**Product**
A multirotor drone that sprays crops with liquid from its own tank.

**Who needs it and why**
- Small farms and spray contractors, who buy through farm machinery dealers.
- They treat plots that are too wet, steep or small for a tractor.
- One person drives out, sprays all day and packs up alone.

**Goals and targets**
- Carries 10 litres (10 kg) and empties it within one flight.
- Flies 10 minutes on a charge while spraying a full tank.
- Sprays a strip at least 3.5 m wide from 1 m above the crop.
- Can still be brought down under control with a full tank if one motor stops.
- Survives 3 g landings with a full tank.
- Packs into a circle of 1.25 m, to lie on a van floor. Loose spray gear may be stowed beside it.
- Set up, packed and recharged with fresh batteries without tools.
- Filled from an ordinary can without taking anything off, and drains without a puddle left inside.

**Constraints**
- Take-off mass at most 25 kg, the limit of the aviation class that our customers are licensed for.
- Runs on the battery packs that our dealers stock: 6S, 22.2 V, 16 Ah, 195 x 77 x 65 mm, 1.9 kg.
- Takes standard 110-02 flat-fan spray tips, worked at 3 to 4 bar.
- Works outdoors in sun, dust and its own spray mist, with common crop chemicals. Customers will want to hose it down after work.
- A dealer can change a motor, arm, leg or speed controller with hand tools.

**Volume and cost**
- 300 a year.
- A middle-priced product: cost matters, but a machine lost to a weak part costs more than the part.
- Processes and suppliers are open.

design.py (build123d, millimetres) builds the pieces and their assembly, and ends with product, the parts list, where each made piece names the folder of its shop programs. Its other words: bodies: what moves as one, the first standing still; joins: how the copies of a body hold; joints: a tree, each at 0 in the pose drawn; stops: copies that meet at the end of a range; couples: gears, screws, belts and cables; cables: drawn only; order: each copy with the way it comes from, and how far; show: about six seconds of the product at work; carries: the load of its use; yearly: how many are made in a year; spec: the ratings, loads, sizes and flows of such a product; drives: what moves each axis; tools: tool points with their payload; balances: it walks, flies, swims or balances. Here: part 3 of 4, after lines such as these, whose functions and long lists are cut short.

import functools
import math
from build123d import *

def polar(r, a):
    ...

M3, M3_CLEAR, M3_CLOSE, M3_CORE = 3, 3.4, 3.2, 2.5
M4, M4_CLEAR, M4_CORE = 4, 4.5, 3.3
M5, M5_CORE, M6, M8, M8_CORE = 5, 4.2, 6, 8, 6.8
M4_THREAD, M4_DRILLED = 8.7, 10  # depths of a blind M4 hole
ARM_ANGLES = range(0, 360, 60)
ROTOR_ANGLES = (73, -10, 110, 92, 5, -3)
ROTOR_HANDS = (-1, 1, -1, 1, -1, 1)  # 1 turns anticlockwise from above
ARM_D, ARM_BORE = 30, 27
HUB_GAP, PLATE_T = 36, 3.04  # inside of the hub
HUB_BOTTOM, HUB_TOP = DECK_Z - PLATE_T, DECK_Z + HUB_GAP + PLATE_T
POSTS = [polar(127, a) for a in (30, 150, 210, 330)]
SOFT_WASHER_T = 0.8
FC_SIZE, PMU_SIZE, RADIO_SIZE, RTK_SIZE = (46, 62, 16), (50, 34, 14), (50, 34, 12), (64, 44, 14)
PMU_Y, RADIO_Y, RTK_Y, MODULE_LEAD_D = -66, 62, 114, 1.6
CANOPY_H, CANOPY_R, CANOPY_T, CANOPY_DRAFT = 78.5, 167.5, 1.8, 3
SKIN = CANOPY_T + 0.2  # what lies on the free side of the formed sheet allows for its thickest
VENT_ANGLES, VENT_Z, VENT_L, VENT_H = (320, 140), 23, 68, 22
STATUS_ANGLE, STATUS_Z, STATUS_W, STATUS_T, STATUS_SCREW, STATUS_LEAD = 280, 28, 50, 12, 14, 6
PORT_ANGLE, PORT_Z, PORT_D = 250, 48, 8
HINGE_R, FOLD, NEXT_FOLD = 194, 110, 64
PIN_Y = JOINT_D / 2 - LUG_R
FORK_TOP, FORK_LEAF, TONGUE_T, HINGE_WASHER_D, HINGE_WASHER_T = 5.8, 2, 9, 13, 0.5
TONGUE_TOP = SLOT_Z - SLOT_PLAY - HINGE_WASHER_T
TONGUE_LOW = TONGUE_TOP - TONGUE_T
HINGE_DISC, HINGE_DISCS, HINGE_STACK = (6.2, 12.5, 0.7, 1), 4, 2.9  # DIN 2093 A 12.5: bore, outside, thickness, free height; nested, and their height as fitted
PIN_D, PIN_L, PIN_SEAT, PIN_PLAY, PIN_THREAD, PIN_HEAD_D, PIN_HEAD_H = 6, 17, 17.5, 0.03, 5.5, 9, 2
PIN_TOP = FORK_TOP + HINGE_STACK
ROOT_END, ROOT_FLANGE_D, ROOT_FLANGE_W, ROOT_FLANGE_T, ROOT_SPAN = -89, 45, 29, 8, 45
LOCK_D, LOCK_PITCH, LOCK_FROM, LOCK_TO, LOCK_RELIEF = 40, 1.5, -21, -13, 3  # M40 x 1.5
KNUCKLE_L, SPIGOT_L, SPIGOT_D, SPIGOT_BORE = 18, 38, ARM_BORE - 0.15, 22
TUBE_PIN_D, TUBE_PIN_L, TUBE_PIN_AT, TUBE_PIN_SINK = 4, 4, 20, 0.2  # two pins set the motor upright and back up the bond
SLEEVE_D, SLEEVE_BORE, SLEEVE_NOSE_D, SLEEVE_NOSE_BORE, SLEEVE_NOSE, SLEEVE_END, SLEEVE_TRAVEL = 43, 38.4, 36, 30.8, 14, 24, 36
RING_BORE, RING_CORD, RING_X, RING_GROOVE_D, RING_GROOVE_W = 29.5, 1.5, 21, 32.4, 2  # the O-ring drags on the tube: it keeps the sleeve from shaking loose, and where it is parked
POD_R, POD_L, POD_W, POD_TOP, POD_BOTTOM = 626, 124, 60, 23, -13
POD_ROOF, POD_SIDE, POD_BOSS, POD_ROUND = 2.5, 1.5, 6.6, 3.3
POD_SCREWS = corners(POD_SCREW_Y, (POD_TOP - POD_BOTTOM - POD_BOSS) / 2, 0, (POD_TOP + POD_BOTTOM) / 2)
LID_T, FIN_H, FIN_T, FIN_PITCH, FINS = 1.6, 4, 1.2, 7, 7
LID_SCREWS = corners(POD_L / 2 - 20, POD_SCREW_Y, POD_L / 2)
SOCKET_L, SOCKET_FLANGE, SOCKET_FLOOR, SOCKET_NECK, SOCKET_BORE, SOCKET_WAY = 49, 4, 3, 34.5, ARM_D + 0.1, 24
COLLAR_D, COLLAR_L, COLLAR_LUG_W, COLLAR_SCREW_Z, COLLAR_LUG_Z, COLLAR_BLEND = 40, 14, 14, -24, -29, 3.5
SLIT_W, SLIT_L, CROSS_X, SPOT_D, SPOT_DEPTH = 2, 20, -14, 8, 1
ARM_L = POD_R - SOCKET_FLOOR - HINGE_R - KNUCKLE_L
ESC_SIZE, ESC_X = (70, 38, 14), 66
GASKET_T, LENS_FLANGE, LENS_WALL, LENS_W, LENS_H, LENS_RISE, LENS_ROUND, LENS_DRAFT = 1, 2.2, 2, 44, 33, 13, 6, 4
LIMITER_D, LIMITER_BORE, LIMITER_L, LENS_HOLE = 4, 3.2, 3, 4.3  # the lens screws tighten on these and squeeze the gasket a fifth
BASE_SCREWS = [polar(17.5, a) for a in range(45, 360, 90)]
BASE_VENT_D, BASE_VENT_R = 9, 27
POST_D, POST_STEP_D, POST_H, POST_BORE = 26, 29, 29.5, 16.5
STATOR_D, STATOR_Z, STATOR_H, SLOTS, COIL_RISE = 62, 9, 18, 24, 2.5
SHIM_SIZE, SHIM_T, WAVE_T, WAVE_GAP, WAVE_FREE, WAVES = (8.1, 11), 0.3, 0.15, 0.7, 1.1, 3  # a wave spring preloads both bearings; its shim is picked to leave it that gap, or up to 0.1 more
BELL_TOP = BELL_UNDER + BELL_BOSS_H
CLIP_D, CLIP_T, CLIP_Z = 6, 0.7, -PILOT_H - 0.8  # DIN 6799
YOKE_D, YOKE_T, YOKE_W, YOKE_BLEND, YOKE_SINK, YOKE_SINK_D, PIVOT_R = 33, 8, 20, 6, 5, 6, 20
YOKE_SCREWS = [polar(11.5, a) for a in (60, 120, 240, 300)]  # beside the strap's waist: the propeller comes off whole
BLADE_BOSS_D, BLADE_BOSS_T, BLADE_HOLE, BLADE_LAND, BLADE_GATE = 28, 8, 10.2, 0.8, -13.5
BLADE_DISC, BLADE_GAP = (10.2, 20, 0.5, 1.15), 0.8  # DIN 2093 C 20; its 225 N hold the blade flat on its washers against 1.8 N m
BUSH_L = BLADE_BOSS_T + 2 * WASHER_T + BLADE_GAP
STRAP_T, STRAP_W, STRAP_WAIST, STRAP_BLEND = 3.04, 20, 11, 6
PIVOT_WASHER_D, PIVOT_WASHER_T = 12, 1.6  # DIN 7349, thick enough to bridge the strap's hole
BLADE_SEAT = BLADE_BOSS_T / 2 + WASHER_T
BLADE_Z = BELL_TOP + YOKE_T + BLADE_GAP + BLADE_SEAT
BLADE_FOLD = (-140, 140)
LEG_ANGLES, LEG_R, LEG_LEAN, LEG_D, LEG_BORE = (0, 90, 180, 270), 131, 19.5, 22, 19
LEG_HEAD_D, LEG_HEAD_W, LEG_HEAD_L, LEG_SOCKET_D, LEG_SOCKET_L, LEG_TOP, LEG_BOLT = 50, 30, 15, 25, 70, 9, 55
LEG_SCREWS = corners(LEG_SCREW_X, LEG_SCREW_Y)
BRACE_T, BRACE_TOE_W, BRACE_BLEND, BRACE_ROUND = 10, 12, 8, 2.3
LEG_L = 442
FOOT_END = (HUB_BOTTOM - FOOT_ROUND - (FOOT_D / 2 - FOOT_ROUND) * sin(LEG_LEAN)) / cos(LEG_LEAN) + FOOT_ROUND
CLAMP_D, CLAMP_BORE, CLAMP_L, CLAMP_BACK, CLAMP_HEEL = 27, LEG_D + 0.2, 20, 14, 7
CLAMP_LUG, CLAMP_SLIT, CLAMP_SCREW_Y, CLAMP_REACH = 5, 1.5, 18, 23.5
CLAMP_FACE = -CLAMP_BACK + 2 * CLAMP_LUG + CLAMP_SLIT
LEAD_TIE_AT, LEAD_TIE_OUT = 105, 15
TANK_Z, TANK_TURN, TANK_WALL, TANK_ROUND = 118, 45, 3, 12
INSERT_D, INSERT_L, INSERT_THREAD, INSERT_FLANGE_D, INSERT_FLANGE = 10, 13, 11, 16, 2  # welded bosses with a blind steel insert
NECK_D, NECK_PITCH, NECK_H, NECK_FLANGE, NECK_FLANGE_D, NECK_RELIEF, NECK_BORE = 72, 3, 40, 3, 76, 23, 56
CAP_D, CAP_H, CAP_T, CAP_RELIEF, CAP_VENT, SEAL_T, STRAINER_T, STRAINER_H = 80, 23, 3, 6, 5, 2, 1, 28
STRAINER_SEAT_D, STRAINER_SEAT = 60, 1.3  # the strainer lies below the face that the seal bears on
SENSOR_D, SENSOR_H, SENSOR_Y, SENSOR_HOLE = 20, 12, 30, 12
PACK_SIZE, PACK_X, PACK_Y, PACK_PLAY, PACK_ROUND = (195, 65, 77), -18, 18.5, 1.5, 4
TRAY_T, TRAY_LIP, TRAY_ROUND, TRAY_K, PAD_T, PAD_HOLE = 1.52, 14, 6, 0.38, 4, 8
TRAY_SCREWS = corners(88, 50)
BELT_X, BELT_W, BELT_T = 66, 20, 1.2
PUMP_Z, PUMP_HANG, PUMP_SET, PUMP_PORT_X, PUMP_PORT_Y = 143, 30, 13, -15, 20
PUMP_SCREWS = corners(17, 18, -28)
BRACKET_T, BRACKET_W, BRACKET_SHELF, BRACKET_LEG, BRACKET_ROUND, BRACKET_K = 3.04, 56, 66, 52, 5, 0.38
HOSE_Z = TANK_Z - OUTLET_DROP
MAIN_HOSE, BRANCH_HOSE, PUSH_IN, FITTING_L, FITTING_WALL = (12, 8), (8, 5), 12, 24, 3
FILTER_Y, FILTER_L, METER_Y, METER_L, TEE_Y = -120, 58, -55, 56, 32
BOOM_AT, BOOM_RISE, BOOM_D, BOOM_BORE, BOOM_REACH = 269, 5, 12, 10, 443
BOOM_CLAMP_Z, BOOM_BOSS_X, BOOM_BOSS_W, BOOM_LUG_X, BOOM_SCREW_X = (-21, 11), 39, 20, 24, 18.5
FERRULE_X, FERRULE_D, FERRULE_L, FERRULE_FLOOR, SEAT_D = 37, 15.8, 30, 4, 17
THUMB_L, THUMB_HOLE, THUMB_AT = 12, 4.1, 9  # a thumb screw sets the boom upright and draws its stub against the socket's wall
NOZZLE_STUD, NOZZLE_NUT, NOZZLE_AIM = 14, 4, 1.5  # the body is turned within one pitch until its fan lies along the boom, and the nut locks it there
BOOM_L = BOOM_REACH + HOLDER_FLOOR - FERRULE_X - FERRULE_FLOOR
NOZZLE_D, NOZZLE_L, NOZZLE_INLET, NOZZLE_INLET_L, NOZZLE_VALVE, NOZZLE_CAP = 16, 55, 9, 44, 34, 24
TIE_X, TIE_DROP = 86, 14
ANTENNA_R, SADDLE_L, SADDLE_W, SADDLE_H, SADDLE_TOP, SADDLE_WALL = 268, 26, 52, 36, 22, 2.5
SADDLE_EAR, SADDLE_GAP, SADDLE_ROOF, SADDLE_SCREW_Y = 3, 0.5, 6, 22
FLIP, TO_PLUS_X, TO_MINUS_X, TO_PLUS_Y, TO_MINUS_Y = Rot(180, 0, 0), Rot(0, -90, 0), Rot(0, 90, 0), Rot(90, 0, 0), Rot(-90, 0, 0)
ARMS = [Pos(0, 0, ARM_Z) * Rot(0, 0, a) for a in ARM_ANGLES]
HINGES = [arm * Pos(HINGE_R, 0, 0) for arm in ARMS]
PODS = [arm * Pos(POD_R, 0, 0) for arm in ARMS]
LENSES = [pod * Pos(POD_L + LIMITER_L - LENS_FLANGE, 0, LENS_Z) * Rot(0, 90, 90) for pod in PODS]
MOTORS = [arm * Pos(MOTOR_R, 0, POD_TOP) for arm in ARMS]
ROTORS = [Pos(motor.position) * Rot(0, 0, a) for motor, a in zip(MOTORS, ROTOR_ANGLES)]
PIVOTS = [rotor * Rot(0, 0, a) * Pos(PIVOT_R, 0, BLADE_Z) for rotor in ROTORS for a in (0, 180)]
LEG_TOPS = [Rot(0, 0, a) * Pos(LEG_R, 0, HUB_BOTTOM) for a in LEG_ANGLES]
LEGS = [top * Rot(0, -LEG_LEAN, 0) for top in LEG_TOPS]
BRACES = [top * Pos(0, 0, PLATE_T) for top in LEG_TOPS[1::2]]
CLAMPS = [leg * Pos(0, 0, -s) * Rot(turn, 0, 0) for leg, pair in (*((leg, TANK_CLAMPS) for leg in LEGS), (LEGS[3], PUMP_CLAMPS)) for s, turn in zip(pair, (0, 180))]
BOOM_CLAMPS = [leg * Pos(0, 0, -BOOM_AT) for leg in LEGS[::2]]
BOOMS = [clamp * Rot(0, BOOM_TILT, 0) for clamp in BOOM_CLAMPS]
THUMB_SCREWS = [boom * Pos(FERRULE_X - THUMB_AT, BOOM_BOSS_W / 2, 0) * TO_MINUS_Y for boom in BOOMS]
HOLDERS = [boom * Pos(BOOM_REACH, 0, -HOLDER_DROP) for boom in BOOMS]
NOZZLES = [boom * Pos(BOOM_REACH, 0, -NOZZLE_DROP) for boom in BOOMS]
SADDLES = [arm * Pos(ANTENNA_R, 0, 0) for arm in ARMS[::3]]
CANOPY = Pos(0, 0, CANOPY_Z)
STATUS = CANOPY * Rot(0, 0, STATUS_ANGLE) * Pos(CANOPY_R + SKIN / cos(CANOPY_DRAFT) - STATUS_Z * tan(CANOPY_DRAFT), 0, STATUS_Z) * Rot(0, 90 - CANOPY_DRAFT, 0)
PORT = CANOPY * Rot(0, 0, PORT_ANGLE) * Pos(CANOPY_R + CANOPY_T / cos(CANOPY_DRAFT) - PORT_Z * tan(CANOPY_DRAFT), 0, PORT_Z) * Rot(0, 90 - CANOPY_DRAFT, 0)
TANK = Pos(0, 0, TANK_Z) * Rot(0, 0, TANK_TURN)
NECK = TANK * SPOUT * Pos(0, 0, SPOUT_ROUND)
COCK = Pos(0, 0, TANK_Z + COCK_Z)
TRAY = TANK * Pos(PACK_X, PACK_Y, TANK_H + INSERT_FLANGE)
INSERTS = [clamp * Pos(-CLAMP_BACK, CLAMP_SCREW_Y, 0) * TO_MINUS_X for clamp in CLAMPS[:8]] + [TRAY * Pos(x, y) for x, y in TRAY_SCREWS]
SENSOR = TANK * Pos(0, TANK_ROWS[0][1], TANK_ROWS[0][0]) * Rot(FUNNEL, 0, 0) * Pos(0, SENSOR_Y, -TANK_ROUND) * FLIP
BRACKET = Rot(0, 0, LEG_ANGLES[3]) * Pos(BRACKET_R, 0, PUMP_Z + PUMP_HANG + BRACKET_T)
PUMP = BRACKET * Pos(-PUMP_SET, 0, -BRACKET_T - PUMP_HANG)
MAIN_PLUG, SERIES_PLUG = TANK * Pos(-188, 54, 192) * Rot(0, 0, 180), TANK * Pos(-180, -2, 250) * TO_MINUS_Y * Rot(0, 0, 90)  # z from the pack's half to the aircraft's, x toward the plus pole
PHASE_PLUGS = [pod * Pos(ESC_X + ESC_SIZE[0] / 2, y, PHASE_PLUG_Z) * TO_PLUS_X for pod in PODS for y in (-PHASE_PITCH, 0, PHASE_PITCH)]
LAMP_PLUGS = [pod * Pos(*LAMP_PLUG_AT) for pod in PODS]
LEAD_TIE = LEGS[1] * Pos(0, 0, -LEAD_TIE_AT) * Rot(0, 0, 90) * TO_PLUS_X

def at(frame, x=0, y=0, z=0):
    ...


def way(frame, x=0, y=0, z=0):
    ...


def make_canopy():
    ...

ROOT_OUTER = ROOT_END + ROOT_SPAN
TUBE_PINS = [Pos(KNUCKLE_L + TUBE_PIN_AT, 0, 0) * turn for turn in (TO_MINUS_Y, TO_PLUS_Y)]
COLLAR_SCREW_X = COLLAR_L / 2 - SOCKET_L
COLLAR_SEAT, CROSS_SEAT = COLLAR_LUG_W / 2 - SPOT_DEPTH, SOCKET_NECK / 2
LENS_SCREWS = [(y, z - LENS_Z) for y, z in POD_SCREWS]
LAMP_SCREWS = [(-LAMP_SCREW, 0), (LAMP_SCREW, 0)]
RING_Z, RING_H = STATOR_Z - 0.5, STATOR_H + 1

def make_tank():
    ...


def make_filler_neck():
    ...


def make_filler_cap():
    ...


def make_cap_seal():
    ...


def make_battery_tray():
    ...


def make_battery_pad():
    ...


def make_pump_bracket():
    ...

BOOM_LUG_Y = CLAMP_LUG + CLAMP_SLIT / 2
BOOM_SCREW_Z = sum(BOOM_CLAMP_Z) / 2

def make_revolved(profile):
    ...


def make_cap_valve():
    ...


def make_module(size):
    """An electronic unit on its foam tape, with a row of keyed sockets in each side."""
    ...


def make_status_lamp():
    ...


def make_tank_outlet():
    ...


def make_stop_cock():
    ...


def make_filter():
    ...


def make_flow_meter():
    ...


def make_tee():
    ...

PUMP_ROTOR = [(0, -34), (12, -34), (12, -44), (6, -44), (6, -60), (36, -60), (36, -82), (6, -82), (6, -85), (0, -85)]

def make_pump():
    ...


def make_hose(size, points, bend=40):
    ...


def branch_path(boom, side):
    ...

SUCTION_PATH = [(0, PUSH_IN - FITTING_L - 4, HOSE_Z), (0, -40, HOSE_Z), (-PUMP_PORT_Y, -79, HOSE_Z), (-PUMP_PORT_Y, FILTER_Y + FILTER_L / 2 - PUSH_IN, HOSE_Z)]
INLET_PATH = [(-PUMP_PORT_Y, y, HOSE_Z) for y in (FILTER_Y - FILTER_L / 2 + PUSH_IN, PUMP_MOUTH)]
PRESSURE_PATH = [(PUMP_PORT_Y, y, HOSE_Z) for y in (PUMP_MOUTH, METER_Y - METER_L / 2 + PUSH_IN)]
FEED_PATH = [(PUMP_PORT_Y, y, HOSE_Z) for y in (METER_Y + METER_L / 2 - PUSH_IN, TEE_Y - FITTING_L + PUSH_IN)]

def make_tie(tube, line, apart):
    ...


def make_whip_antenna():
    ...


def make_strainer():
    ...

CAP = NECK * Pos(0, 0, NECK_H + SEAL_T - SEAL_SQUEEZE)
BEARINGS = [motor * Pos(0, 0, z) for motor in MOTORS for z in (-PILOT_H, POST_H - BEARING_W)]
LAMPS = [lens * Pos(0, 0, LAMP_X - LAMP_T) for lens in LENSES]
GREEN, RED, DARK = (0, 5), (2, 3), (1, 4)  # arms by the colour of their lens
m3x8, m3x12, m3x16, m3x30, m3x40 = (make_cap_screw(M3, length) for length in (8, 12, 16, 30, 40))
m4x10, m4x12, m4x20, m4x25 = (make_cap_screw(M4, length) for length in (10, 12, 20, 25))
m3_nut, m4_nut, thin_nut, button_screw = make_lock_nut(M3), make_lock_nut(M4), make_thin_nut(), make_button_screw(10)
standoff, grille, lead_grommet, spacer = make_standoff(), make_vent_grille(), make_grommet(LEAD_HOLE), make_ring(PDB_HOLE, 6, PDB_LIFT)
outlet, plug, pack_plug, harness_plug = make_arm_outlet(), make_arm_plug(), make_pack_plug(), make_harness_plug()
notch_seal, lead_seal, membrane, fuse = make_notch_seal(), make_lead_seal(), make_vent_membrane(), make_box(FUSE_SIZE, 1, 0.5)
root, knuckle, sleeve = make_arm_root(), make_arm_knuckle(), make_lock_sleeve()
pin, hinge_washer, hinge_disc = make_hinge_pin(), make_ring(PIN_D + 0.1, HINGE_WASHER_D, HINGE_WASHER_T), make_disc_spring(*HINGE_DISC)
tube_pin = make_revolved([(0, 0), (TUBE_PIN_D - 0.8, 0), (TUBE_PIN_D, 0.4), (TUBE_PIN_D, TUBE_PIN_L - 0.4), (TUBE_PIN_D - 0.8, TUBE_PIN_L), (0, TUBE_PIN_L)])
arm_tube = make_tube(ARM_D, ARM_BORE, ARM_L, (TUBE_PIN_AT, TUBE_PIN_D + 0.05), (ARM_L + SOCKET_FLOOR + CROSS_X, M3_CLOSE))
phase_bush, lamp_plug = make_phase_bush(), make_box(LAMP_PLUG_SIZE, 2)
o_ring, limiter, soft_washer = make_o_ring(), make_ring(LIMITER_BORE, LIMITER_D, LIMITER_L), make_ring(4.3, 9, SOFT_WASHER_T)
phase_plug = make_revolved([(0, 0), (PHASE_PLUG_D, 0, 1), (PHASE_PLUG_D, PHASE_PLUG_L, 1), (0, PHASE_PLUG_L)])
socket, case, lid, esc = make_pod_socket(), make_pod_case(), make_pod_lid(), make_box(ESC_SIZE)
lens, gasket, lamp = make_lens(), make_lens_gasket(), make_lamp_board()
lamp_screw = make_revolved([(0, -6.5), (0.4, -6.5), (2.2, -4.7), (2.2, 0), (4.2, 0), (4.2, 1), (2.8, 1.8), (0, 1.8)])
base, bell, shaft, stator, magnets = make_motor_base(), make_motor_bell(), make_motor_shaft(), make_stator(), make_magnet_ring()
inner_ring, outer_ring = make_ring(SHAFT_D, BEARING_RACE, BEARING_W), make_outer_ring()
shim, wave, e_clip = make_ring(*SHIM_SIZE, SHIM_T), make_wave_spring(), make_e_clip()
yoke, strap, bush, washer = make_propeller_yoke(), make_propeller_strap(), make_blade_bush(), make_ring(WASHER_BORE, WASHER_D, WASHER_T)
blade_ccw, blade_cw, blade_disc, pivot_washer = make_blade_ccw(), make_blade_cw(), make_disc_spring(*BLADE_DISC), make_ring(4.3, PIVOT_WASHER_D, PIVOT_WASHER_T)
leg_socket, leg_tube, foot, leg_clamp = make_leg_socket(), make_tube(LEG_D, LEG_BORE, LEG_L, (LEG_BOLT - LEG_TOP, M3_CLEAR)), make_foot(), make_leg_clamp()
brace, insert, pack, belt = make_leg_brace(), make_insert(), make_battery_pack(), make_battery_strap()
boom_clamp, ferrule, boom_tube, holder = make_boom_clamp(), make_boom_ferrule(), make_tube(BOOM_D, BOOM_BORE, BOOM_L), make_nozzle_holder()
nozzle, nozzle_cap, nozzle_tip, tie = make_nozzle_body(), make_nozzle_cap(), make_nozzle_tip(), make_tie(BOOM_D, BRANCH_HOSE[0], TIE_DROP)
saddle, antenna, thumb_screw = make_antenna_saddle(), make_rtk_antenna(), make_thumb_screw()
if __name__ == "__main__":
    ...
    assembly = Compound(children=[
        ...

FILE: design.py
        Pos(0, 0, HUB_TOP) * make_module(FC_SIZE),  # Flight controller-1
        Pos(0, PMU_Y, HUB_TOP) * make_module(PMU_SIZE),  # Power module-1
        Pos(0, RADIO_Y, HUB_TOP) * make_module(RADIO_SIZE),  # Radio receiver-1
        Pos(0, RTK_Y, HUB_TOP) * make_module(RTK_SIZE),  # RTK receiver-1
        CANOPY * make_canopy(),  # Canopy-1
        *[CANOPY * Pos(x, y, CANOPY_H + CANOPY_T) * soft_washer for x, y in POSTS],  # Canopy washer
        *[CANOPY * Pos(x, y, CANOPY_H + CANOPY_T + SOFT_WASHER_T) * m4x10 for x, y in POSTS],  # Canopy screw, nylon patch
        *[CANOPY * Rot(0, 0, a) * grille for a in VENT_ANGLES],  # Vent grille
        *[CANOPY * Rot(0, 0, a) * membrane for a in VENT_ANGLES],  # Vent membrane
        STATUS * make_status_lamp(),  # Status lamp-1
        *[STATUS * Pos(x, 0, -SKIN) * FLIP * m3x8 for x in (-STATUS_SCREW, STATUS_SCREW)],  # Status lamp screw, nylon patch
        PORT * make_revolved([(0, -4), (PORT_D - 1, -4), (PORT_D + 1.4, -CANOPY_T - 0.1), (PORT_D, -CANOPY_T - 0.1), (PORT_D, 0), (PORT_D + 4, 0), (PORT_D + 3, 1.5), (0, 1.5)]),  # Service plug-1
        *[hinge * root for hinge in HINGES],  # Arm root
        *[hinge * Pos(ROOT_END, 0, 0) * lead_seal for hinge in HINGES],  # Lead seal
        *[hinge * Pos(ROOT_OUTER + ROOT_FLANGE_T, 0, 0) * TO_MINUS_X * Rot(0, 0, a) * notch_seal for hinge in HINGES for a in (0, 180)],  # Notch seal
        *[hinge * knuckle for hinge in HINGES],  # Arm knuckle
        *[hinge * Pos(0, PIN_Y, z) * hinge_washer for hinge in HINGES for z in (TONGUE_TOP, TONGUE_LOW - HINGE_WASHER_T)],  # Hinge washer
        *[hinge * Pos(0, PIN_Y, FORK_TOP + i * HINGE_DISC[2]) * hinge_disc for hinge in HINGES for i in range(HINGE_DISCS)],  # Hinge disc spring
        *[hinge * Pos(0, PIN_Y, PIN_TOP) * pin for hinge in HINGES],  # Hinge pin
        *[hinge * place * Pos(0, 0, ARM_D / 2 - TUBE_PIN_SINK - TUBE_PIN_L) * tube_pin for hinge in HINGES for place in TUBE_PINS],  # Tube pin
        *[hinge * Pos(RING_X, 0, 0) * TO_MINUS_X * o_ring for hinge in HINGES],  # Sleeve O-ring
        *[hinge * sleeve for hinge in HINGES],  # Lock sleeve
        *[hinge * Pos(KNUCKLE_L, 0, 0) * TO_MINUS_X * arm_tube for hinge in HINGES],  # Arm tube
        *[pod * socket for pod in PODS],  # Pod socket
        *[pod * Pos(COLLAR_SCREW_X, COLLAR_SEAT, COLLAR_SCREW_Z) * TO_MINUS_Y * m4x12 for pod in PODS],  # Collar screw, thread lock
        *[pod * Pos(CROSS_X, CROSS_SEAT, 0) * TO_MINUS_Y * m3x40 for pod in PODS],  # Arm bolt
        *[pod * Pos(CROSS_X, -CROSS_SEAT, 0) * TO_PLUS_Y * m3_nut for pod in PODS],  # Arm nut
        *[pod * case for pod in PODS],  # Pod case
        *[pod * Pos(-SOCKET_FLANGE, y, z) * TO_PLUS_X * m3x12 for pod in PODS for y, z in POD_SCREWS],  # Socket screw, thread lock
        *[pod * Pos(0, 0, POD_BOTTOM) * lid for pod in PODS],  # Pod lid
        *[pod * Pos(x, y, POD_BOTTOM - LID_T) * FLIP * m3x8 for pod in PODS for x, y in LID_SCREWS],  # Lid screw, thread lock
        *[pod * Pos(ESC_X, 0, POD_BOTTOM) * esc for pod in PODS],  # Speed controller
        *[place * phase_plug for place in PHASE_PLUGS],  # Phase plug
        *[place * lamp_plug for place in LAMP_PLUGS],  # Lamp plug
        *[place * Pos(0, 0, (LENS_FLANGE - LIMITER_L - GASKET_T) / 2) * gasket for place in LENSES],  # Lens gasket
        *[LENSES[k] * lens for k in GREEN],  # Green lens
        *[LENSES[k] * lens for k in RED],  # Red lens
        *[LENSES[k] * lens for k in DARK],  # Smoked lens
        *[place * Pos(x, y, LENS_FLANGE - LIMITER_L) * limiter for place in LENSES for x, y in LENS_SCREWS],  # Lens spacer
        *[place * Pos(x, y, LENS_FLANGE) * m3x8 for place in LENSES for x, y in LENS_SCREWS],  # Lens screw, nylon patch
        *[place * lamp for place in LAMPS],  # Lamp board
        *[place * Pos(x, y) * FLIP * lamp_screw for place in LAMPS for x, y in LAMP_SCREWS],  # Lamp board screw
        *[motor * base for motor in MOTORS],  # Motor base

        *[motor * Pos(x, y, -POD_ROOF) * FLIP * m4x10 for motor in MOTORS for x, y in BASE_SCREWS],  # Motor screw, thread lock
        *[motor * Pos(-BASE_VENT_R, 0, -POD_ROOF) * phase_bush for motor in MOTORS],  # Phase bush
        *[motor * Pos(0, 0, STATOR_Z) * stator for motor in MOTORS],  # Motor stator
        *[place * outer_ring for place in BEARINGS],  # Bearing outer ring
        *[place * inner_ring for place in BEARINGS],  # Bearing inner ring
        *[rotor * Pos(0, 0, POST_H) * shim for rotor in ROTORS],  # Rotor shim
        *[rotor * Pos(0, 0, POST_H + SHIM_T) * wave for rotor in ROTORS],  # Rotor wave spring
        *[rotor * Pos(0, 0, RING_Z) * magnets for rotor in ROTORS],  # Motor magnet ring
        *[rotor * bell for rotor in ROTORS],  # Motor bell
        *[rotor * shaft for rotor in ROTORS],  # Motor shaft
        *[rotor * Pos(0, 0, CLIP_Z) * e_clip for rotor in ROTORS],  # Shaft clip
        *[rotor * Pos(0, 0, BELL_TOP) * yoke for rotor in ROTORS],  # Propeller yoke
        *[rotor * Pos(x, y, BELL_TOP + YOKE_T - YOKE_SINK) * m3x8 for rotor in ROTORS for x, y in YOKE_SCREWS],  # Yoke screw, thread lock
        *[pivot * Pos(0, 0, BLADE_SEAT - BUSH_L) * bush for pivot in PIVOTS],  # Blade bush
        *[pivot * Pos(0, 0, BLADE_SEAT - BUSH_L + BLADE_DISC[3]) * FLIP * blade_disc for pivot in PIVOTS],  # Blade disc spring
        *[pivot * Pos(0, 0, z) * washer for z in (-BLADE_SEAT, BLADE_BOSS_T / 2) for pivot in PIVOTS],  # Blade washer
        *[pivot * blade_ccw for k, pivot in enumerate(PIVOTS) if ROTOR_HANDS[k // 2] > 0],  # Propeller blade CCW
        *[pivot * blade_cw for k, pivot in enumerate(PIVOTS) if ROTOR_HANDS[k // 2] < 0],  # Propeller blade CW
        *[rotor * Pos(0, 0, BLADE_Z + BLADE_SEAT) * strap for rotor in ROTORS],  # Propeller strap
        *[pivot * Pos(0, 0, BLADE_SEAT + STRAP_T) * pivot_washer for pivot in PIVOTS],  # Pivot washer
        *[pivot * Pos(0, 0, BLADE_SEAT + STRAP_T + PIVOT_WASHER_T) * m4x25 for pivot in PIVOTS],  # Pivot screw, thread lock
        *[leg * leg_socket for leg in LEGS],  # Leg socket
        *[top * Pos(x, y, PLATE_T) * m4x10 for top in LEG_TOPS[::2] for x, y in LEG_SCREWS],  # Leg socket screw, thread lock
        *[place * brace for place in BRACES],  # Leg brace
        *[place * Pos(x, y, BRACE_T) * m4x20 for place in BRACES for x, y in LEG_SCREWS],  # Leg brace screw, thread lock
        *[leg * Pos(0, 0, -LEG_TOP) * FLIP * leg_tube for leg in LEGS],  # Leg tube
        *[leg * Pos(0, LEG_SOCKET_D / 2, -LEG_BOLT) * TO_MINUS_Y * m3x30 for leg in LEGS],  # Leg bolt
        *[leg * Pos(0, -LEG_SOCKET_D / 2, -LEG_BOLT) * TO_PLUS_Y * m3_nut for leg in LEGS],  # Leg nut
        *[leg * Pos(0, 0, -FOOT_END) * foot for leg in LEGS],  # Foot
        *[clamp * leg_clamp for clamp in CLAMPS],  # Leg clamp
        *[clamp * Pos(CLAMP_FACE, CLAMP_SCREW_Y, 0) * TO_MINUS_X * m4x20 for clamp in CLAMPS],  # Clamp screw, thread lock
        TANK * make_tank(),  # Tank-1
        *[place * insert for place in INSERTS],  # Tank boss
        NECK * make_filler_neck(),  # Filler neck-1
        NECK * Pos(0, 0, NECK_H - STRAINER_SEAT) * make_strainer(),  # Strainer-1
        CAP * Pos(0, 0, -SEAL_T) * make_cap_seal(),  # Cap seal-1
        CAP * make_filler_cap(),  # Filler cap-1
        CAP * make_cap_valve(),  # Cap valve-1
        Pos(0, 0, TANK_Z) * make_tank_outlet(),  # Tank outlet-1
        COCK * make_stop_cock(),  # Stop cock-1
        SENSOR * make_revolved([(0, -12), (SENSOR_HOLE - 1, -6), (SENSOR_HOLE + 1, -TANK_WALL - 0.5), (SENSOR_HOLE, -TANK_WALL - 0.5), (SENSOR_HOLE, 0), (SENSOR_D, 0), (SENSOR_D, SENSOR_H, 2), (0, SENSOR_H)]),  # Level sensor-1
        TRAY * make_battery_tray(),  # Battery tray-1
        *[TRAY * Pos(x, y, TRAY_T) * button_screw for x, y in TRAY_SCREWS],  # Tray screw, thread lock
        TRAY * Pos(0, 0, TRAY_T) * make_battery_pad(),  # Battery pad-1
        *[TRAY * Pos(0, side * PACK_SIZE[1] / 2, TRAY_T + PAD_T) * pack for side in (-1, 1)],  # Battery pack
        *[TRAY * Pos(x, 0, 0) * belt for x in (-BELT_X, BELT_X)],  # Battery strap
        MAIN_PLUG * harness_plug,  # Main plug-1
        SERIES_PLUG * harness_plug,  # Series plug-1
        *[place * pack_plug for place in (SERIES_PLUG, MAIN_PLUG)],  # Pack plug
        BRACKET * make_pump_bracket(),  # Pump bracket-1
        *[clamp * Pos(-CLAMP_BACK - BRACKET_T, CLAMP_SCREW_Y, 0) * TO_PLUS_X * m4_nut for clamp in CLAMPS[8:]],  # Bracket nut
        PUMP * make_pump(),  # Pump-1
        PUMP * TO_MINUS_X * make_revolved(PUMP_ROTOR),  # Pump rotor-1
        *[PUMP * Pos(x, y, PUMP_HANG + BRACKET_T) * m4x12 for x, y in PUMP_SCREWS],  # Pump screw, thread lock
        Pos(-PUMP_PORT_Y, FILTER_Y, HOSE_Z) * TO_MINUS_Y * make_filter(),  # Line filter-1
        Pos(PUMP_PORT_Y, METER_Y, HOSE_Z) * make_flow_meter(),  # Flow meter-1
        Pos(PUMP_PORT_Y, TEE_Y, HOSE_Z) * make_tee(),  # Hose tee-1
        make_hose(MAIN_HOSE, SUCTION_PATH),  # Suction hose-1
        make_hose(MAIN_HOSE, INLET_PATH),  # Inlet hose-1
        make_hose(MAIN_HOSE, PRESSURE_PATH),  # Pressure hose-1
        make_hose(MAIN_HOSE, FEED_PATH),  # Feed hose-1
        make_hose(BRANCH_HOSE, branch_path(BOOMS[0], 1), 70),  # Right hose-1
        make_hose(BRANCH_HOSE, branch_path(BOOMS[1], -1), 70),  # Left hose-1
        *[clamp * boom_clamp for clamp in BOOM_CLAMPS],  # Boom clamp
        *[clamp * Pos(-BOOM_SCREW_X, BOOM_LUG_Y, BOOM_SCREW_Z) * TO_MINUS_Y * m4x12 for clamp in BOOM_CLAMPS],  # Boom clamp screw, thread lock
        *[boom * Pos(FERRULE_X, 0, 0) * TO_MINUS_X * ferrule for boom in BOOMS],  # Boom ferrule
        *[place * thumb_screw for place in THUMB_SCREWS],  # Boom thumb screw, nylon patch
        *[boom * Pos(FERRULE_X + FERRULE_FLOOR, 0, 0) * TO_MINUS_X * boom_tube for boom in BOOMS],  # Boom tube
        *[boom * Pos(TIE_X, 0, 0) * tie for boom in BOOMS],  # Hose tie
        LEAD_TIE * make_tie(LEG_D, 5, LEAD_TIE_OUT),  # Lead tie-1
        *[place * holder for place in HOLDERS],  # Nozzle holder
        *[place * Pos(0, 0, -NOZZLE_NUT) * thin_nut for place in HOLDERS],  # Nozzle nut
        *[place * nozzle for place in NOZZLES],  # Nozzle body
        *[place * Pos(0, 0, -NOZZLE_L) * nozzle_tip for place in NOZZLES],  # Nozzle tip
        *[place * Pos(0, 0, -NOZZLE_L) * nozzle_cap for place in NOZZLES],  # Nozzle cap
        *[place * turn * saddle for turn in (Pos(), FLIP) for place in SADDLES],  # Antenna saddle
        *[place * Pos(0, y, SADDLE_GAP + SADDLE_EAR) * m3x12 for place in SADDLES for y in (-SADDLE_SCREW_Y, SADDLE_SCREW_Y)],  # Saddle screw
        *[place * FLIP * Pos(0, y, SADDLE_GAP + SADDLE_EAR) * m3_nut for place in SADDLES for y in (SADDLE_SCREW_Y, -SADDLE_SCREW_Y)],  # Saddle nut
        *[place * Pos(0, 0, SADDLE_H) * antenna for place in SADDLES],  # RTK antenna
        SADDLES[0] * FLIP * Pos(0, 0, SADDLE_H) * make_whip_antenna(),  # Whip antenna-1
    ])


def made(folder, material, finish, **more):
    return {"folder": folder, "material": material, "finish": finish, **more}


def unit(name, material, finish, grams, **more):
    return {"bought": name, "material": material, "finish": finish, "grams": grams, **more}


def standard(name, finish):
    return {"bought": name, "finish": finish}


def stainless(name):
    """Screws and nuts are of grade A2-70."""
    return standard(name, "stainless steel")


def thread(male, d, pitch, start, end):
    return {"male": male, "d": d, "pitch": pitch, "from": list(start), "to": list(end)}


BAR, PROFILE, SHEET, BLACK, CARBON = "aluminium 6061-T6", "aluminium 6063-T6", "aluminium 5052-H32", "black anodised", "#232427 plastic"
STAINLESS = "stainless steel 303"
PLATE = "aluminium 7075-T6"
BLADE = "PA6-GF30"
MOTOR = "frameless brushless motor 62 x 18 for an outrunner, 24 slots, 28 poles of N42SH, 180 rpm/V, 44.4 V, sensorless"
PUMP_UNIT = "brushless motor diaphragm pump with driver, check valves and a bypass valve set to 4 bar, 44.4 V 40 W, 3.5 L/min"
OUTLET_UNIT = "spin-weld tank elbow with a quarter-turn stop cock and a 12 mm push-in port"
QS8 = "QS8-S anti-spark plug, two poles, 110 A lasting and 300 A peak"
LOCKED, PATCHED = ", thread lock", ", nylon patch"  # liquid thread lock would crack PC and ASA

PIECES = {
    "Lower plate": made("lower_plate", PLATE, BLACK),
    "Upper plate": made("upper_plate", PLATE, BLACK),
    "Standoff": made("standoff", BAR, "red anodised"),
    "Distribution board": made("distribution_board", "FR4", "green plastic"),
    "Canopy": made("canopy", "ASA", "white plastic"),
    "Vent grille": made("vent_grille", "ASA", "black plastic"),
    "Notch seal": made("notch_seal", "foam", "black rubber"),
    "Arm root": made("arm_root", BAR, BLACK, threads=[thread(True, LOCK_D, LOCK_PITCH, (LOCK_TO, 0, 0), (LOCK_FROM, 0, 0))]),
    "Arm knuckle": made("arm_knuckle", BAR, BLACK),
    "Lock sleeve": made("lock_sleeve", BAR, BLACK, threads=[thread(False, LOCK_D, LOCK_PITCH, (LOCK_FROM, 0, 0), (LOCK_TO, 0, 0))]),
    "Pod socket": made("pod_socket", BAR, BLACK),
    "Pod case": made("pod_case", PROFILE, BLACK),
    "Pod lid": made("pod_lid", PROFILE, BLACK),
    "Lens gasket": made("lens_gasket", "rubber EPDM", "black rubber"),
    # the three lenses are tinted and let the light through
    "Green lens": made("lens", "PC", "#12a345 plastic"),
    "Red lens": made("lens", "PC", "#c8203a plastic"),
    "Smoked lens": made("lens", "PC", "#2a2528 plastic"),
    "Lamp board": made("lamp_board", "FR4", "white plastic"),
    "Motor base": made("motor_base", BAR, BLACK),
    "Motor bell": made("motor_bell", BAR, BLACK),
    "Motor shaft": made("motor_shaft", STAINLESS, "stainless steel"),
    "Propeller yoke": made("propeller_yoke", BAR, BLACK),
    "Propeller strap": made("propeller_strap", SHEET, BLACK),
    "Blade bush": made("blade_bush", STAINLESS, "stainless steel"),
    "Propeller blade CCW": made("blade_ccw", BLADE, "black plastic"),
    "Propeller blade CW": made("blade_cw", BLADE, "black plastic"),
    "Leg socket": made("leg_socket", BAR, BLACK),
    "Leg brace": made("leg_brace", BAR, BLACK),
    "Foot": made("foot", "rubber EPDM", "black rubber"),
    "Leg clamp": made("leg_clamp", PROFILE, BLACK),
    "Tank": made("tank", "HDPE", "#e9e7df plastic"),
    "Filler neck": made("filler_neck", "HDPE", "#e9e7df plastic", threads=[thread(True, NECK_D, NECK_PITCH, (0, 0, NECK_H), (0, 0, NECK_FLANGE + NECK_RELIEF))]),
    "Filler cap": made("filler_cap", "PP", "black plastic", threads=[thread(False, NECK_D, NECK_PITCH, (0, 0, CAP_T - CAP_H), (0, 0, -CAP_RELIEF))]),
    "Cap seal": made("cap_seal", "rubber FKM", "black rubber"),
    "Battery tray": made("battery_tray", SHEET, BLACK),
    "Battery pad": made("battery_pad", "foam", "black rubber"),
    "Pump bracket": made("pump_bracket", SHEET, BLACK),
    "Boom clamp": made("boom_clamp", PROFILE, BLACK),
    "Boom ferrule": made("boom_ferrule", BAR, BLACK),
    "Nozzle holder": made("nozzle_holder", BAR, BLACK),
    "Antenna saddle": made("antenna_saddle", PROFILE, BLACK),
    "Arm tube": unit(f"carbon fibre tube {ARM_D} x {ARM_BORE} x {ARM_L}", "carbon fibre", CARBON, 87),
    "Leg tube": unit(f"carbon fibre tube {LEG_D} x {LEG_BORE} x {LEG_L}", "carbon fibre", CARBON, 66),
    "Boom tube": unit(f"carbon fibre tube {BOOM_D} x {BOOM_BORE} x {BOOM_L}", "carbon fibre", CARBON, 23),
    "Motor stator": unit(MOTOR, "electrical steel", "copper", 215),
    "Motor magnet ring": unit(MOTOR, "steel", "nickel", 85),
    "Bearing inner ring": standard("BEARING 698", "steel"),
    "Bearing outer ring": standard("BEARING 698", "steel"),
    "Rotor shim": unit(f"shim ring 8 x 11 x {SHIM_T}, stainless", "stainless steel", "stainless steel", 0.1),
    "Rotor wave spring": unit(f"stainless wave spring 8 x 11 x {WAVE_T}, {WAVE_FREE} high when free, 20 N at {WAVE_GAP}", "stainless spring steel 301", "stainless steel", 0.05, flexible=True),
    "Shaft clip": stainless("DIN6799 6"),
    "Speed controller": unit("potted field-oriented speed controller 12S 52 V 80 A, current limit set to 45 A, with 5 V lamp output", "aluminium", "black plastic", 60),
    "Blade washer": standard("NYLON M10", "black plastic"),
    "Blade disc spring": unit("stainless disc spring DIN 2093 C 20, 20 x 10.2 x 0.5, 1.15 high when free", "stainless spring steel 301", "stainless steel", 0.9, flexible=True),
    "Pivot washer": unit(f"heavy washer DIN 7349 4.3 x {PIVOT_WASHER_D} x {PIVOT_WASHER_T}, stainless", "stainless steel", "stainless steel", 1.2),
    "Hinge pin": unit(f"low-head shoulder screw {PIN_D} x {PIN_L}, M5, hardened stainless, with a locking patch", "stainless steel 420", "stainless steel", 5.5,
                      threads=[thread(True, M5, 0.8, (0, 0, -PIN_L), (0, 0, -PIN_L - PIN_THREAD))]),
    "Hinge washer": unit(f"friction washer {PIN_D + 0.1} x {HINGE_WASHER_D} x {HINGE_WASHER_T}, phosphor bronze", "phosphor bronze", "bronze", 0.45),
    "Hinge disc spring": unit("stainless disc spring DIN 2093 A 12.5, 12.5 x 6.2 x 0.7, 1 high when free", "stainless spring steel 301", "stainless steel", 0.5, flexible=True),
    "Tube pin": stainless(f"ISO2338 {TUBE_PIN_D}x{TUBE_PIN_L}"),
    "Sleeve O-ring": standard(f"ORING {RING_BORE}x{RING_CORD}", "black rubber"),
    "Lead seal": unit("split sealing grommet with strain relief for a 21 bore, for two leads 4.2 and one 2.2", "rubber EPDM", "black rubber", 4),
    "Rim seal": unit("edge seal with a lip for a 3 mm plate, 1040 long", "rubber EPDM", "black rubber", 17),
    "Vent membrane": unit("self-adhesive vent 65 x 19, oleophobic membrane on a polyester backing", "PET", "black plastic", 0.2),
    "Boom thumb screw" + PATCHED: unit(f"knurled thumb screw DIN 464 M4 x {THUMB_L}, stainless", "stainless steel 303", "stainless steel", 8.5, threads=[thread(True, M4, 0.7, (0, 0, 0), (0, 0, -THUMB_L))]),
    "Nozzle nut": stainless("ISO4035 M8"),
    "Canopy washer": standard("NYLON M4", "white plastic"),
    "Lens spacer": unit("stainless spacer 3.2 x 4 x 3", "stainless steel", "stainless steel", 0.1),
    "Phase plug": unit("3.5 mm bullet plug pair 60 A in a sealing sleeve", "PA6", "black plastic", 1.2),
    "Lamp plug": unit("sealed two-pole in-line plug pair 3 A", "PA6", "black plastic", 1),
    "Main lead clip": unit("nylon P-clip for two leads 6.5", "PA6", "black plastic", 1),
    "Cap valve": unit("duckbill air inlet valve for a 5 mm hole", "rubber FKM", "black rubber", 0.3),
    "Lead grommet": unit("rubber grommet 8 x 11", "rubber EPDM", "black rubber", 0.5),
    "Phase bush": unit("sealing grommet for a 9 hole, for three leads 2.8", "rubber EPDM", "black rubber", 0.4),
    "Main grommet": unit("rubber grommet 19 x 22", "rubber EPDM", "black rubber", 1),
    "Service plug": unit("rubber blanking plug 8", "rubber EPDM", "black rubber", 0.5),
    "Board spacer": unit("nylon spacer 3.2 x 6 x 5", "PA6", "white plastic", 0.1),
    "Arm fuse": unit("surface-mount fuse 60 A, 75 V DC", "PA6", "white plastic", 1),
    "Arm outlet": unit("XT60PW-F board socket 60 A", "PA6", "yellow plastic", 4),
    "Arm plug": unit("XT60-M cable plug 60 A", "PA6", "yellow plastic", 4),
    "Main plug": unit(QS8 + ", aircraft's half, main isolator", "PA6", "#c99a2a plastic", 16),
    "Series plug": unit(QS8 + ", aircraft's half", "PA6", "red plastic", 16),
    "Pack plug": unit(QS8 + ", pack's half", "PA6", "black plastic", 16),
    "Flight controller": unit("flight controller with gyroscopes, accelerometers and barometer, 5 V 3 W, coated board", "aluminium", "#3a3d42 paint", 56),
    "Power module": unit("power module 12S in, 5 V 3 A and 12 V 2 A out, coated board", "aluminium", "#3a3d42 paint", 36),
    "Radio receiver": unit("2.4 GHz control and data link receiver 5 V 1 W, coated board", "ABS", "black plastic", 22),
    "RTK receiver": unit("dual-antenna RTK satellite receiver 5 V 2 W, coated board", "aluminium", "#3a3d42 paint", 48),
    "Status lamp": unit("status LED lamp module 5 V 1 W", "PC", "#8f918b plastic", 20, threads=[thread(False, M3, 0.5, (x, 0, 0), (x, 0, 8)) for x in (-STATUS_SCREW, STATUS_SCREW)]),
    "RTK antenna": unit("helical GNSS antenna with a compass in its head, 5 V, M6 stud", "ABS", "#3c4350 plastic", 20, threads=[thread(True, M6, 1, (0, 0, 0), (0, 0, -SADDLE_ROOF))]),
    "Whip antenna": unit("2.4 GHz whip antenna, M6 stud", "TPE", "#2c2f3a plastic", 22, threads=[thread(True, M6, 1, (0, 0, 0), (0, 0, -SADDLE_ROOF))]),
    "Battery pack": unit("lithium battery 6S 22.2 V 16 Ah 20C in a hard case, with balance socket, thermistor and a protection board that cuts charging only", "ABS", "#2b2b36 plastic", 1900),
    "Battery strap": unit("hook-and-loop strap 20 x 500", "fabric", "black fabric", 9, flexible=True),
    "Tank boss": unit("spin-weld boss with a blind stainless M4 insert flush with its face", "HDPE", "#e9e7df plastic", 3, threads=[thread(False, M4, 0.7, (0, 0, 0), (0, 0, -INSERT_THREAD))]),
    "Strainer": unit("filler strainer basket 55", "PP", "white plastic", 7),
    "Tank outlet": unit(OUTLET_UNIT, "HDPE", "black plastic", 16),
    "Stop cock": unit(OUTLET_UNIT, "acetal (POM)", "black plastic", 6),
    "Level sensor": unit("push-in optical liquid level sensor with FKM seal, 5 V 0.1 W", "ABS", "black plastic", 9),
    "Pump": unit(PUMP_UNIT, "PA6-GF30", "black plastic", 250, threads=[thread(False, M4, 0.7, (x, y, PUMP_HANG), (x, y, PUMP_HANG - M4_DRILLED)) for x, y in PUMP_SCREWS]),
    "Pump rotor": unit(PUMP_UNIT, "stainless steel", "stainless steel", 70),
    "Line filter": unit("in-line filter 50 mesh, 12 mm push-in", "PP", "black plastic", 16),
    "Flow meter": unit("turbine flow meter 0.3 to 6 L/min, 5 V 0.1 W, 12 mm push-in", "acetal (POM)", "#b9bcc0 plastic", 24),
    "Hose tee": unit("push-in reducing tee 12 to 8", "acetal (POM)", "#b9bcc0 plastic", 12),
    **{name: unit("polyurethane hose 12 x 8", "TPU", "clear", grams, tube=MAIN_HOSE[0]) for name, grams in (("Suction hose", 7), ("Inlet hose", 3), ("Pressure hose", 7), ("Feed hose", 4))},
    **{name: unit("polyurethane hose 8 x 5", "TPU", "clear", 23, tube=BRANCH_HOSE[0]) for name in ("Right hose", "Left hose")},
    **{name: unit("double-loop cable tie 5", "PA6", "black plastic", 0.5, flexible=True) for name in ("Hose tie", "Lead tie")},
    "Nozzle body": unit("nozzle body with anti-drip diaphragm valve, strainer and FKM seal, 8 mm push-in", "acetal (POM)", "black plastic", 28, threads=[thread(True, M8, 1.25, (0, 0, 0), (0, 0, NOZZLE_STUD))]),
    "Nozzle cap": unit("bayonet nozzle cap", "acetal (POM)", "#1fa07a plastic", 6),
    "Nozzle tip": unit("flat fan spray tip 110-02", "acetal (POM)", "#1fa07a plastic", 1),
    **{name + LOCKED: stainless("ISO4762 M4x10") for name in ("Lower plate screw", "Upper plate screw", "Post screw", "Motor screw", "Leg socket screw")},
    **{name + LOCKED: stainless("ISO4762 M4x12") for name in ("Collar screw", "Boom clamp screw", "Pump screw")},
    **{name: stainless("ISO4762 M3x8") for name in ("Lid screw" + LOCKED, "Yoke screw" + LOCKED, "Lens screw" + PATCHED, "Status lamp screw" + PATCHED)},
    **{name: stainless("ISO4762 M3x12") for name in ("Socket screw" + LOCKED, "Saddle screw")},
    **{name: stainless("ISO10511 M3") for name in ("Board nut", "Arm nut", "Leg nut", "Saddle nut")},
    **{name: stainless("ISO4762 M4x10") for name in ("Canopy screw" + PATCHED, "Lead clip screw")},
    "Tray screw" + LOCKED: stainless("ISO7380 M4x10"),
    **{name + LOCKED: stainless("ISO4762 M4x20") for name in ("Clamp screw", "Leg brace screw")},
    "Pivot screw" + LOCKED: stainless("ISO4762 M4x25"),
    "Board screw": stainless("ISO4762 M3x16"),
    "Arm bolt": stainless("ISO4762 M3x40"),
    "Leg bolt": stainless("ISO4762 M3x30"),
    **{name: stainless("ISO10511 M4") for name in ("Bracket nut", "Lead clip nut")},
    "Lamp board screw": standard("TAPPING 2.2x6.5", "stainless steel"),
}


def of(name, k=0, n=1):
    """The n copies of a piece that belong to unit k."""
    name = next(name + lock for lock in ("", LOCKED, PATCHED) if name + lock in PIECES)
    return [f"{name}-{k * n + i + 1}" for i in range(n)]


def one(name, k=0):
    return of(name, k)[0]


def every(name, n):
    return of(name, 0, n)


def lens_of(k):
    return next(one(name, arms.index(k)) for name, arms in (("Green lens", GREEN), ("Red lens", RED), ("Smoked lens", DARK)) if k in arms)


def blade_of(j):
    return one("Propeller blade CCW" if ROTOR_HANDS[j // 2] > 0 else "Propeller blade CW", j // 4 * 2 + j % 2)


def antenna_parts(k):
    return [one("Antenna saddle", k), one("Antenna saddle", k + 2), *of("Saddle screw", k, 2), *of("Saddle nut", k, 2), one("RTK antenna", k), *["Whip antenna-1"][k:]]


def parked(k, turns=0):
    """Both blades of rotor k laid back along its arm."""
    k %= 6
    hand = ROTOR_HANDS[k]
    return {f"rotor {k + 1}": hand * (ARM_ANGLES[k] + 90 - ROTOR_ANGLES[k]) % 360 + 360 * turns, f"blade {k + 1}a": 90 * hand, f"blade {k + 1}b": -90 * hand}


SIX, TWELVE, UP, DOWN = range(6), range(12), (0, 0, 1), (0, 0, -1)
ON_ARM = {"Arm knuckle": 1, "Arm tube": 1, "Tube pin": 2, "Pod socket": 1, "Collar screw": 1, "Arm bolt": 1, "Arm nut": 1, "Pod case": 1, "Socket screw": 4, "Pod lid": 1, "Lid screw": 4,
          "Speed controller": 1, "Lens gasket": 1, "Lens screw": 4, "Lens spacer": 4, "Phase plug": 3, "Lamp board": 1, "Lamp board screw": 2, "Motor base": 1, "Motor screw": 4, "Motor stator": 1,
          "Phase bush": 1, "Lamp plug": 1, "Bearing outer ring": 2}
ON_ROTOR = {"Bearing inner ring": 2, "Rotor shim": 1, "Rotor wave spring": 1, "Motor magnet ring": 1, "Motor bell": 1, "Motor shaft": 1, "Shaft clip": 1, "Propeller yoke": 1, "Yoke screw": 4,
            "Blade bush": 2, "Blade disc spring": 2, "Propeller strap": 1, "Pivot washer": 2, "Pivot screw": 2}
HOSES = {"Suction hose-1": ("Tank outlet-1", "Line filter-1"), "Inlet hose-1": ("Line filter-1", "Pump-1"), "Pressure hose-1": ("Pump-1", "Flow meter-1"),
         "Feed hose-1": ("Flow meter-1", "Hose tee-1"), "Right hose-1": ("Hose tee-1", "Nozzle body-1"), "Left hose-1": ("Hose tee-1", "Nozzle body-2")}
MODULES = ["Flight controller-1", "Power module-1", "Radio receiver-1", "RTK receiver-1"]

BODIES = {"frame": ["Lower plate-1"], "filler cap": ["Filler cap-1", "Cap seal-1", "Cap valve-1"], "stop cock": ["Stop cock-1"], "pump rotor": ["Pump rotor-1"]}
# the cap leaves its thread after five and a half turns and is then lifted off
JOINTS = [{"name": "filler cap", "type": "screw", "on": "frame", "moves": "filler cap", "at": at(CAP), "axis": way(CAP, 0, 0, 1), "pitch": NECK_PITCH, "range": [0, 2520], "comes_out": True},
          {"name": "stop cock", "type": "hinge", "on": "frame", "moves": "stop cock", "at": at(COCK), "axis": way(COCK, 1), "range": [0, 90], "holds_by": ["Tank outlet-1", "Stop cock-1"]},
          {"name": "pump", "type": "hinge", "on": "frame", "moves": "pump rotor", "at": at(PUMP, -60), "axis": way(PUMP, 1)}]
UNLOCKED = SLEEVE_TRAVEL / LOCK_PITCH * 360
JOINS = [
    *([module, "Upper plate-1", "glue"] for module in MODULES),  # double-sided foam tape
    *([one("Vent grille", j), other, "glue"] for j in range(2) for other in ("Canopy-1", one("Vent membrane", j))), ["Rim seal-1", "Lower plate-1", "glue"],
    ["Pack plug-1", "Series plug-1", "press"], ["Pack plug-2", "Main plug-1", "press"],  # held by their sprung contacts, and pulled by hand
    ["Service plug-1", "Canopy-1", "snap"], ["Strainer-1", "Filler neck-1", "rests"], ["Cap seal-1", "Filler cap-1", "press"], ["Cap valve-1", "Filler cap-1", "snap"], ["Lead tie-1", one("Leg tube", 1), "tie"],
    *([boss, "Tank-1", "weld"] for boss in every("Tank boss", len(INSERTS))),
    ["Filler neck-1", "Tank-1", "weld"], ["Tank outlet-1", "Tank-1", "weld"], ["Battery pad-1", "Battery tray-1", "glue"],
    ["Level sensor-1", "Tank-1", "press"], ["Level sensor-1", "Tank-1", "snap"],  # its rubber seal is what is squeezed, and snaps in behind the wall
    *([belt, held, "tie"] for belt in every("Battery strap", 2) for held in ("Battery tray-1", *every("Battery pack", 2))),  # closed by hook and loop
    *([hose, end, "press"] for hose, ends in HOSES.items() for end in ends),  # gripped by the port's collet and sealed by its O-ring
    *([one("Foot", k), one("Leg tube", k), "press"] for k in range(4)),
    *([one("Leg clamp", j), one("Leg tube", min(j // 2, 3)), "clamp"] for j in range(len(CLAMPS))),
]
for k in range(2):
    JOINS += [[one("Boom clamp", k), one("Leg tube", 2 * k), "clamp"], [one("Boom tube", k), one("Boom ferrule", k), "glue"], [one("Boom tube", k), one("Nozzle holder", k), "glue"],
              [one("Nozzle cap", k), one("Nozzle body", k), "snap"],  # a quarter-turn bayonet
              [one("Hose tie", k), one("Boom tube", k), "tie"],
              *([one("Antenna saddle", j), one("Arm tube", 3 * k), "clamp"] for j in (k, k + 2))]
for k in SIX:
    n = k + 1
    BODIES[f"arm {n}"] = [c for name, count in ON_ARM.items() for c in of(name, k, count)] + [lens_of(k)] + (antenna_parts(k // 3) if k % 3 == 0 else [])
    BODIES[f"sleeve {n}"] = [one("Lock sleeve", k), one("Sleeve O-ring", k)]
    BODIES[f"rotor {n}"] = [c for name, count in ON_ROTOR.items() for c in of(name, k, count)] + of("Blade washer", k, 2) + of("Blade washer", k + 6, 2)
    JOINTS += [
        # the six arms are folded in turn, in two rounds; the sleeve locks the open arm, and the friction pivot holds it at any other angle
        {"name": f"fold {n}", "type": "hinge", "on": "frame", "moves": f"arm {n}", "at": at(HINGES[k], 0, PIN_Y), "axis": UP, "range": [0, FOLD],
         "after": {**parked(k), **parked(k + 1), **parked(k + 2), f"lock {n}.turn": UNLOCKED, f"lock {n % 6 + 1}.turn": UNLOCKED, f"fold {n % 6 + 1}": NEXT_FOLD}, "holds_by": [one("Hinge washer", 2 * k), one("Arm knuckle", k)]},
        # the sleeve is captive on the arm; it leaves the root's thread after five and a half turns, and is twisted the rest of its way along the tube
        {"name": f"lock {n}", "type": "turn-slide", "on": f"arm {n}", "moves": f"sleeve {n}", "at": at(HINGES[k]), "axis": way(HINGES[k], 1), "range": {"slide": [0, SLEEVE_TRAVEL], "turn": [0, UNLOCKED]}},
        {"name": f"rotor {n}", "type": "hinge", "on": f"arm {n}", "moves": f"rotor {n}", "at": at(MOTORS[k], 0, 0, POST_H / 2), "axis": (0, 0, ROTOR_HANDS[k])}]
    JOINS += [[one("Arm plug", k), one("Arm outlet", k), "press"],  # held by its sprung contacts, and pulled by hand
              [one("Arm fuse", k), "Distribution board-1", "solder"], [one("Arm outlet", k), "Distribution board-1", "solder"], [one("Lead seal", k), one("Arm root", k), "press"], *([half, one("Arm root", k), "glue"] for half in of("Notch seal", k, 2)),
              *([pin, one("Arm knuckle", k), "press"] for pin in of("Tube pin", k, 2)),
              [one("Arm knuckle", k), one("Arm tube", k), "glue"], [one("Pod socket", k), one("Arm tube", k), "clamp"], [one("Speed controller", k), one("Pod lid", k), "glue"],
              [one("Motor stator", k), one("Motor base", k), "glue"], [one("Motor magnet ring", k), one("Motor bell", k), "glue"], [one("Motor shaft", k), one("Motor bell", k), "press"],
              [one("Shaft clip", k), one("Motor shaft", k), "snap"], [one("Phase bush", k), one("Pod case", k), "snap"],
              *([ring, one("Motor base", k), "glue"] for ring in of("Bearing outer ring", k, 2)),
              *([ring, one("Motor shaft", k), "press"] for ring in of("Bearing inner ring", k, 2))]  # a push fit; the balls, the wave spring and the clip locate them
for j in TWELVE:
    name = f"blade {j // 2 + 1}{'ab'[j % 2]}"
    BODIES[name] = [blade_of(j)]
    JOINTS.append({"name": name, "type": "hinge", "on": f"rotor {j // 2 + 1}", "moves": name, "at": at(PIVOTS[j]), "axis": (0, 0, ROTOR_HANDS[j // 2]), "range": list(BLADE_FOLD),
                   "holds_by": [one("Blade washer", j), blade_of(j)]})


def put(copies, side=UP, travel=40):
    return {"put": [copies] if isinstance(copies, str) else copies, "from": side, "travel": travel}


def group(name, first, *steps):
    return {"group": name, "steps": [{"put": [first] if isinstance(first, str) else first}, *steps]}

def pod_steps(k):
    out, back, side = way(ARMS[k], 1), way(ARMS[k], -1), way(ARMS[k], 0, 1)
    lower, upper = ([one("Bearing outer ring", j), one("Bearing inner ring", j)] for j in (2 * k, 2 * k + 1))
    return [
        group(f"bell {k}", one("Motor bell", k), put(one("Motor magnet ring", k), DOWN), put(one("Motor shaft", k), UP, 50)),
        # the shaft goes through the upper bearing while a tube anvil, 11.5 x 8.2, stands under its inner ring in the post's open bore;
        # the lower bearing follows, pushed by both its rings, with the shaft's head on the anvil, so that no force passes through the balls
        group(f"motor {k}", one("Motor base", k), put(upper), put(one("Motor stator", k)), put(one("Rotor shim", k)), put(one("Rotor wave spring", k)), put(f"@bell {k}", UP, 50),
              put(lower, DOWN), put(one("Shaft clip", k), way(ROTORS[k], -1), 20)),
        group(f"lamp {k}", lens_of(k), put(one("Lamp board", k), back), put(of("Lamp board screw", k, 2), back)),
        group(f"lid {k}", one("Pod lid", k), put(one("Speed controller", k))),
        group(f"pod {k}", one("Pod case", k), put(one("Phase bush", k), DOWN, 50), put(f"@motor {k}"), put(of("Motor screw", k, 4), DOWN, 50),
              put(one("Pod socket", k), back), put(of("Socket screw", k, 4), back, 60),
              put(one("Lens gasket", k), out), put(f"@lamp {k}", out), put(of("Lens spacer", k, 4), out), put(of("Lens screw", k, 4), out),
              put([*of("Phase plug", k, 3), one("Lamp plug", k)], DOWN), put(f"@lid {k}", DOWN), put(of("Lid screw", k, 4), DOWN)),
        group(f"tube {k}", one("Arm knuckle", k), put(one("Arm tube", k), out, 50), *(put(pin, way(HINGES[k] * place, 0, 0, 1), 10) for pin, place in zip(of("Tube pin", k, 2), TUBE_PINS))),
        put(f"@tube {k}", out), put(of("Hinge washer", k, 2), side, 20), *(put(disc) for disc in of("Hinge disc spring", k, HINGE_DISCS)), put(one("Hinge pin", k)),
        group(f"sleeve {k}", one("Lock sleeve", k), put(one("Sleeve O-ring", k), out, 10)), put(f"@sleeve {k}", out, ARM_L + 50),
        # the pod's leads are drawn through the arm with their plug on, and the split seal is closed round them
        put(f"@pod {k}", out, 60), put(one("Arm bolt", k), side, 50), put(one("Arm nut", k), way(ARMS[k], 0, -1)), put(one("Collar screw", k), side),
        put(one("Lead seal", k), back, 15), put(one("Arm plug", k), out, 12)]


def leg_steps(k):
    leg, down = LEGS[k], way(LEGS[k], 0, 0, -1)
    clamps = of("Leg clamp", k, 2) + {0: of("Boom clamp"), 2: of("Boom clamp", 1), 3: of("Leg clamp", 4, 2)}.get(k, [])
    return [put(one("Leg tube", k), down, 80), put(one("Leg bolt", k), way(leg, 0, 1), 50), put(one("Leg nut", k), way(leg, 0, -1)),
            *(put(clamp, down, LEG_L) for clamp in clamps), put(one("Foot", k), down)]


def boom_steps(k):
    out, down = way(BOOMS[k], 1), way(BOOMS[k], 0, 0, -1)
    return [put(one("Boom clamp screw", k), way(BOOM_CLAMPS[k], 0, 1)),
            group(f"nozzle {k}", one("Nozzle body", k), put(one("Nozzle nut", k), way(BOOMS[k], 0, 0, 1)), put(one("Nozzle tip", k), down), put(one("Nozzle cap", k), down)),
            group(f"boom {k}", one("Boom ferrule", k), put(one("Boom tube", k), out, 50), put(one("Nozzle holder", k), out), put(f"@nozzle {k}", down)),
            put(f"@boom {k}", out), put(one("Boom thumb screw", k), way(BOOMS[k], 0, 1))]


def propeller_steps(k):
    """The propeller is built on the bench from two blades of the same weight, balanced, and screwed on whole."""
    return [group(f"propeller {k}", one("Propeller yoke", k), put(of("Blade bush", k, 2)), put(of("Blade disc spring", k, 2)), put(of("Blade washer", k, 2)), put([blade_of(2 * k), blade_of(2 * k + 1)]),
                  put(of("Blade washer", k + 6, 2)), put(one("Propeller strap", k)), put(of("Pivot washer", k, 2)), put(of("Pivot screw", k, 2))),
            put(f"@propeller {k}"), put(of("Yoke screw", k, 4))]


SPOUT_WAY = way(NECK, 0, 0, 1)
ORDER = [
    {"put": ["Lower plate-1"]},
    put(every("Lead grommet", 4) + ["Main grommet-1"]),
    put("Main lead clip-1", DOWN), put("Lead clip screw-1", DOWN), put("Lead clip nut-1"),
    put(every("Board spacer", 4)),
    group("board", "Distribution board-1", put(every("Arm fuse", 6)), put(every("Arm outlet", 6))), put("@board"),
    put(every("Board screw", 4), DOWN), put(every("Board nut", 4)),
    put(every("Arm root", 6) + every("Standoff", 4) + every("Leg brace", 2)), put(every("Lower plate screw", 32), DOWN),
    {"put": ["Rim seal-1"], "in_place": "wound"}, *(put(one("Notch seal", j), way(ARMS[j // 2], 0, (-1) ** j), 20) for j in TWELVE),
    put(every("Leg socket", 4), DOWN), put(every("Leg socket screw", 8) + every("Leg brace screw", 8), UP, 60),
    *(step for k in range(4) for step in leg_steps(k)),
    *(step for k in SIX for step in pod_steps(k)),
    group("deck", "Upper plate-1", put(of("Standoff", 1, 4)), put(every("Post screw", 4), DOWN)), put("@deck"), put(every("Upper plate screw", 32)), put(MODULES),
    group("cap", "Filler cap-1", put("Cap seal-1", way(NECK, 0, 0, -1)), put("Cap valve-1", SPOUT_WAY)),
    group("tank", "Tank-1", *(put(one("Tank boss", j), way(place, 0, 0, 1), 20) for j, place in enumerate(INSERTS)), put("Filler neck-1", SPOUT_WAY), put(["Tank outlet-1", "Stop cock-1"], DOWN),
          put("Level sensor-1", way(SENSOR, 0, 0, 1)), put("Battery tray-1"), put(every("Tray screw", 4)), put("Battery pad-1"), put("Strainer-1", SPOUT_WAY), put("@cap", SPOUT_WAY)),
    put("@tank", DOWN, 450),
    *(put(of("Clamp screw", k, 2), way(LEGS[k], 1)) for k in range(4)),
    group("pump", ["Pump-1", "Pump rotor-1"], put("Pump bracket-1"), put(every("Pump screw", 4)),
          *(put(copy, (0, 1, 0), 20) for copy in ("Inlet hose-1", "Line filter-1", "Pressure hose-1", "Flow meter-1", "Feed hose-1", "Hose tee-1"))),
    put("@pump", DOWN, 200),
    put(of("Clamp screw", 4, 2), way(LEGS[3], 1)), put(every("Bracket nut", 2), way(LEGS[3], -1), 7),
    *(step for k in range(2) for step in boom_steps(k)),
    *({"put": [hose], "in_place": "threaded"} for hose in ("Suction hose-1", "Right hose-1", "Left hose-1")),  # bent by hand and pushed into their ports
    {"put": [*every("Hose tie", 2), "Lead tie-1"], "in_place": "tied"},
    put(every("Antenna saddle", 2)), put(of("Antenna saddle", 1, 2), DOWN), put(every("Saddle screw", 4)), put(every("Saddle nut", 4), DOWN),
    put(every("RTK antenna", 2)), put("Whip antenna-1", DOWN, 10),
    group("canopy", "Canopy-1", *(put(one("Vent grille", j), (*polar(1, a), 0)) for j, a in enumerate(VENT_ANGLES)),
          *(put(one("Vent membrane", j), (*polar(-1, a), 0)) for j, a in enumerate(VENT_ANGLES)), put("Status lamp-1", way(STATUS, 0, 0, 1)),
          put(every("Status lamp screw", 2), way(STATUS, 0, 0, -1)), put("Service plug-1", way(PORT, 0, 0, 1))),
    put("@canopy", UP, 120), put(every("Canopy washer", 4)), put(every("Canopy screw", 4)),
    *(step for k in SIX for step in propeller_steps(k)),
    *({"put": [pack], "path": [(0, 0, TRAY_LIP - TRAY_T - PAD_T + 1), way(TANK, -300)]} for pack in every("Battery pack", 2)),
    {"put": every("Battery strap", 2), "in_place": "wound"},
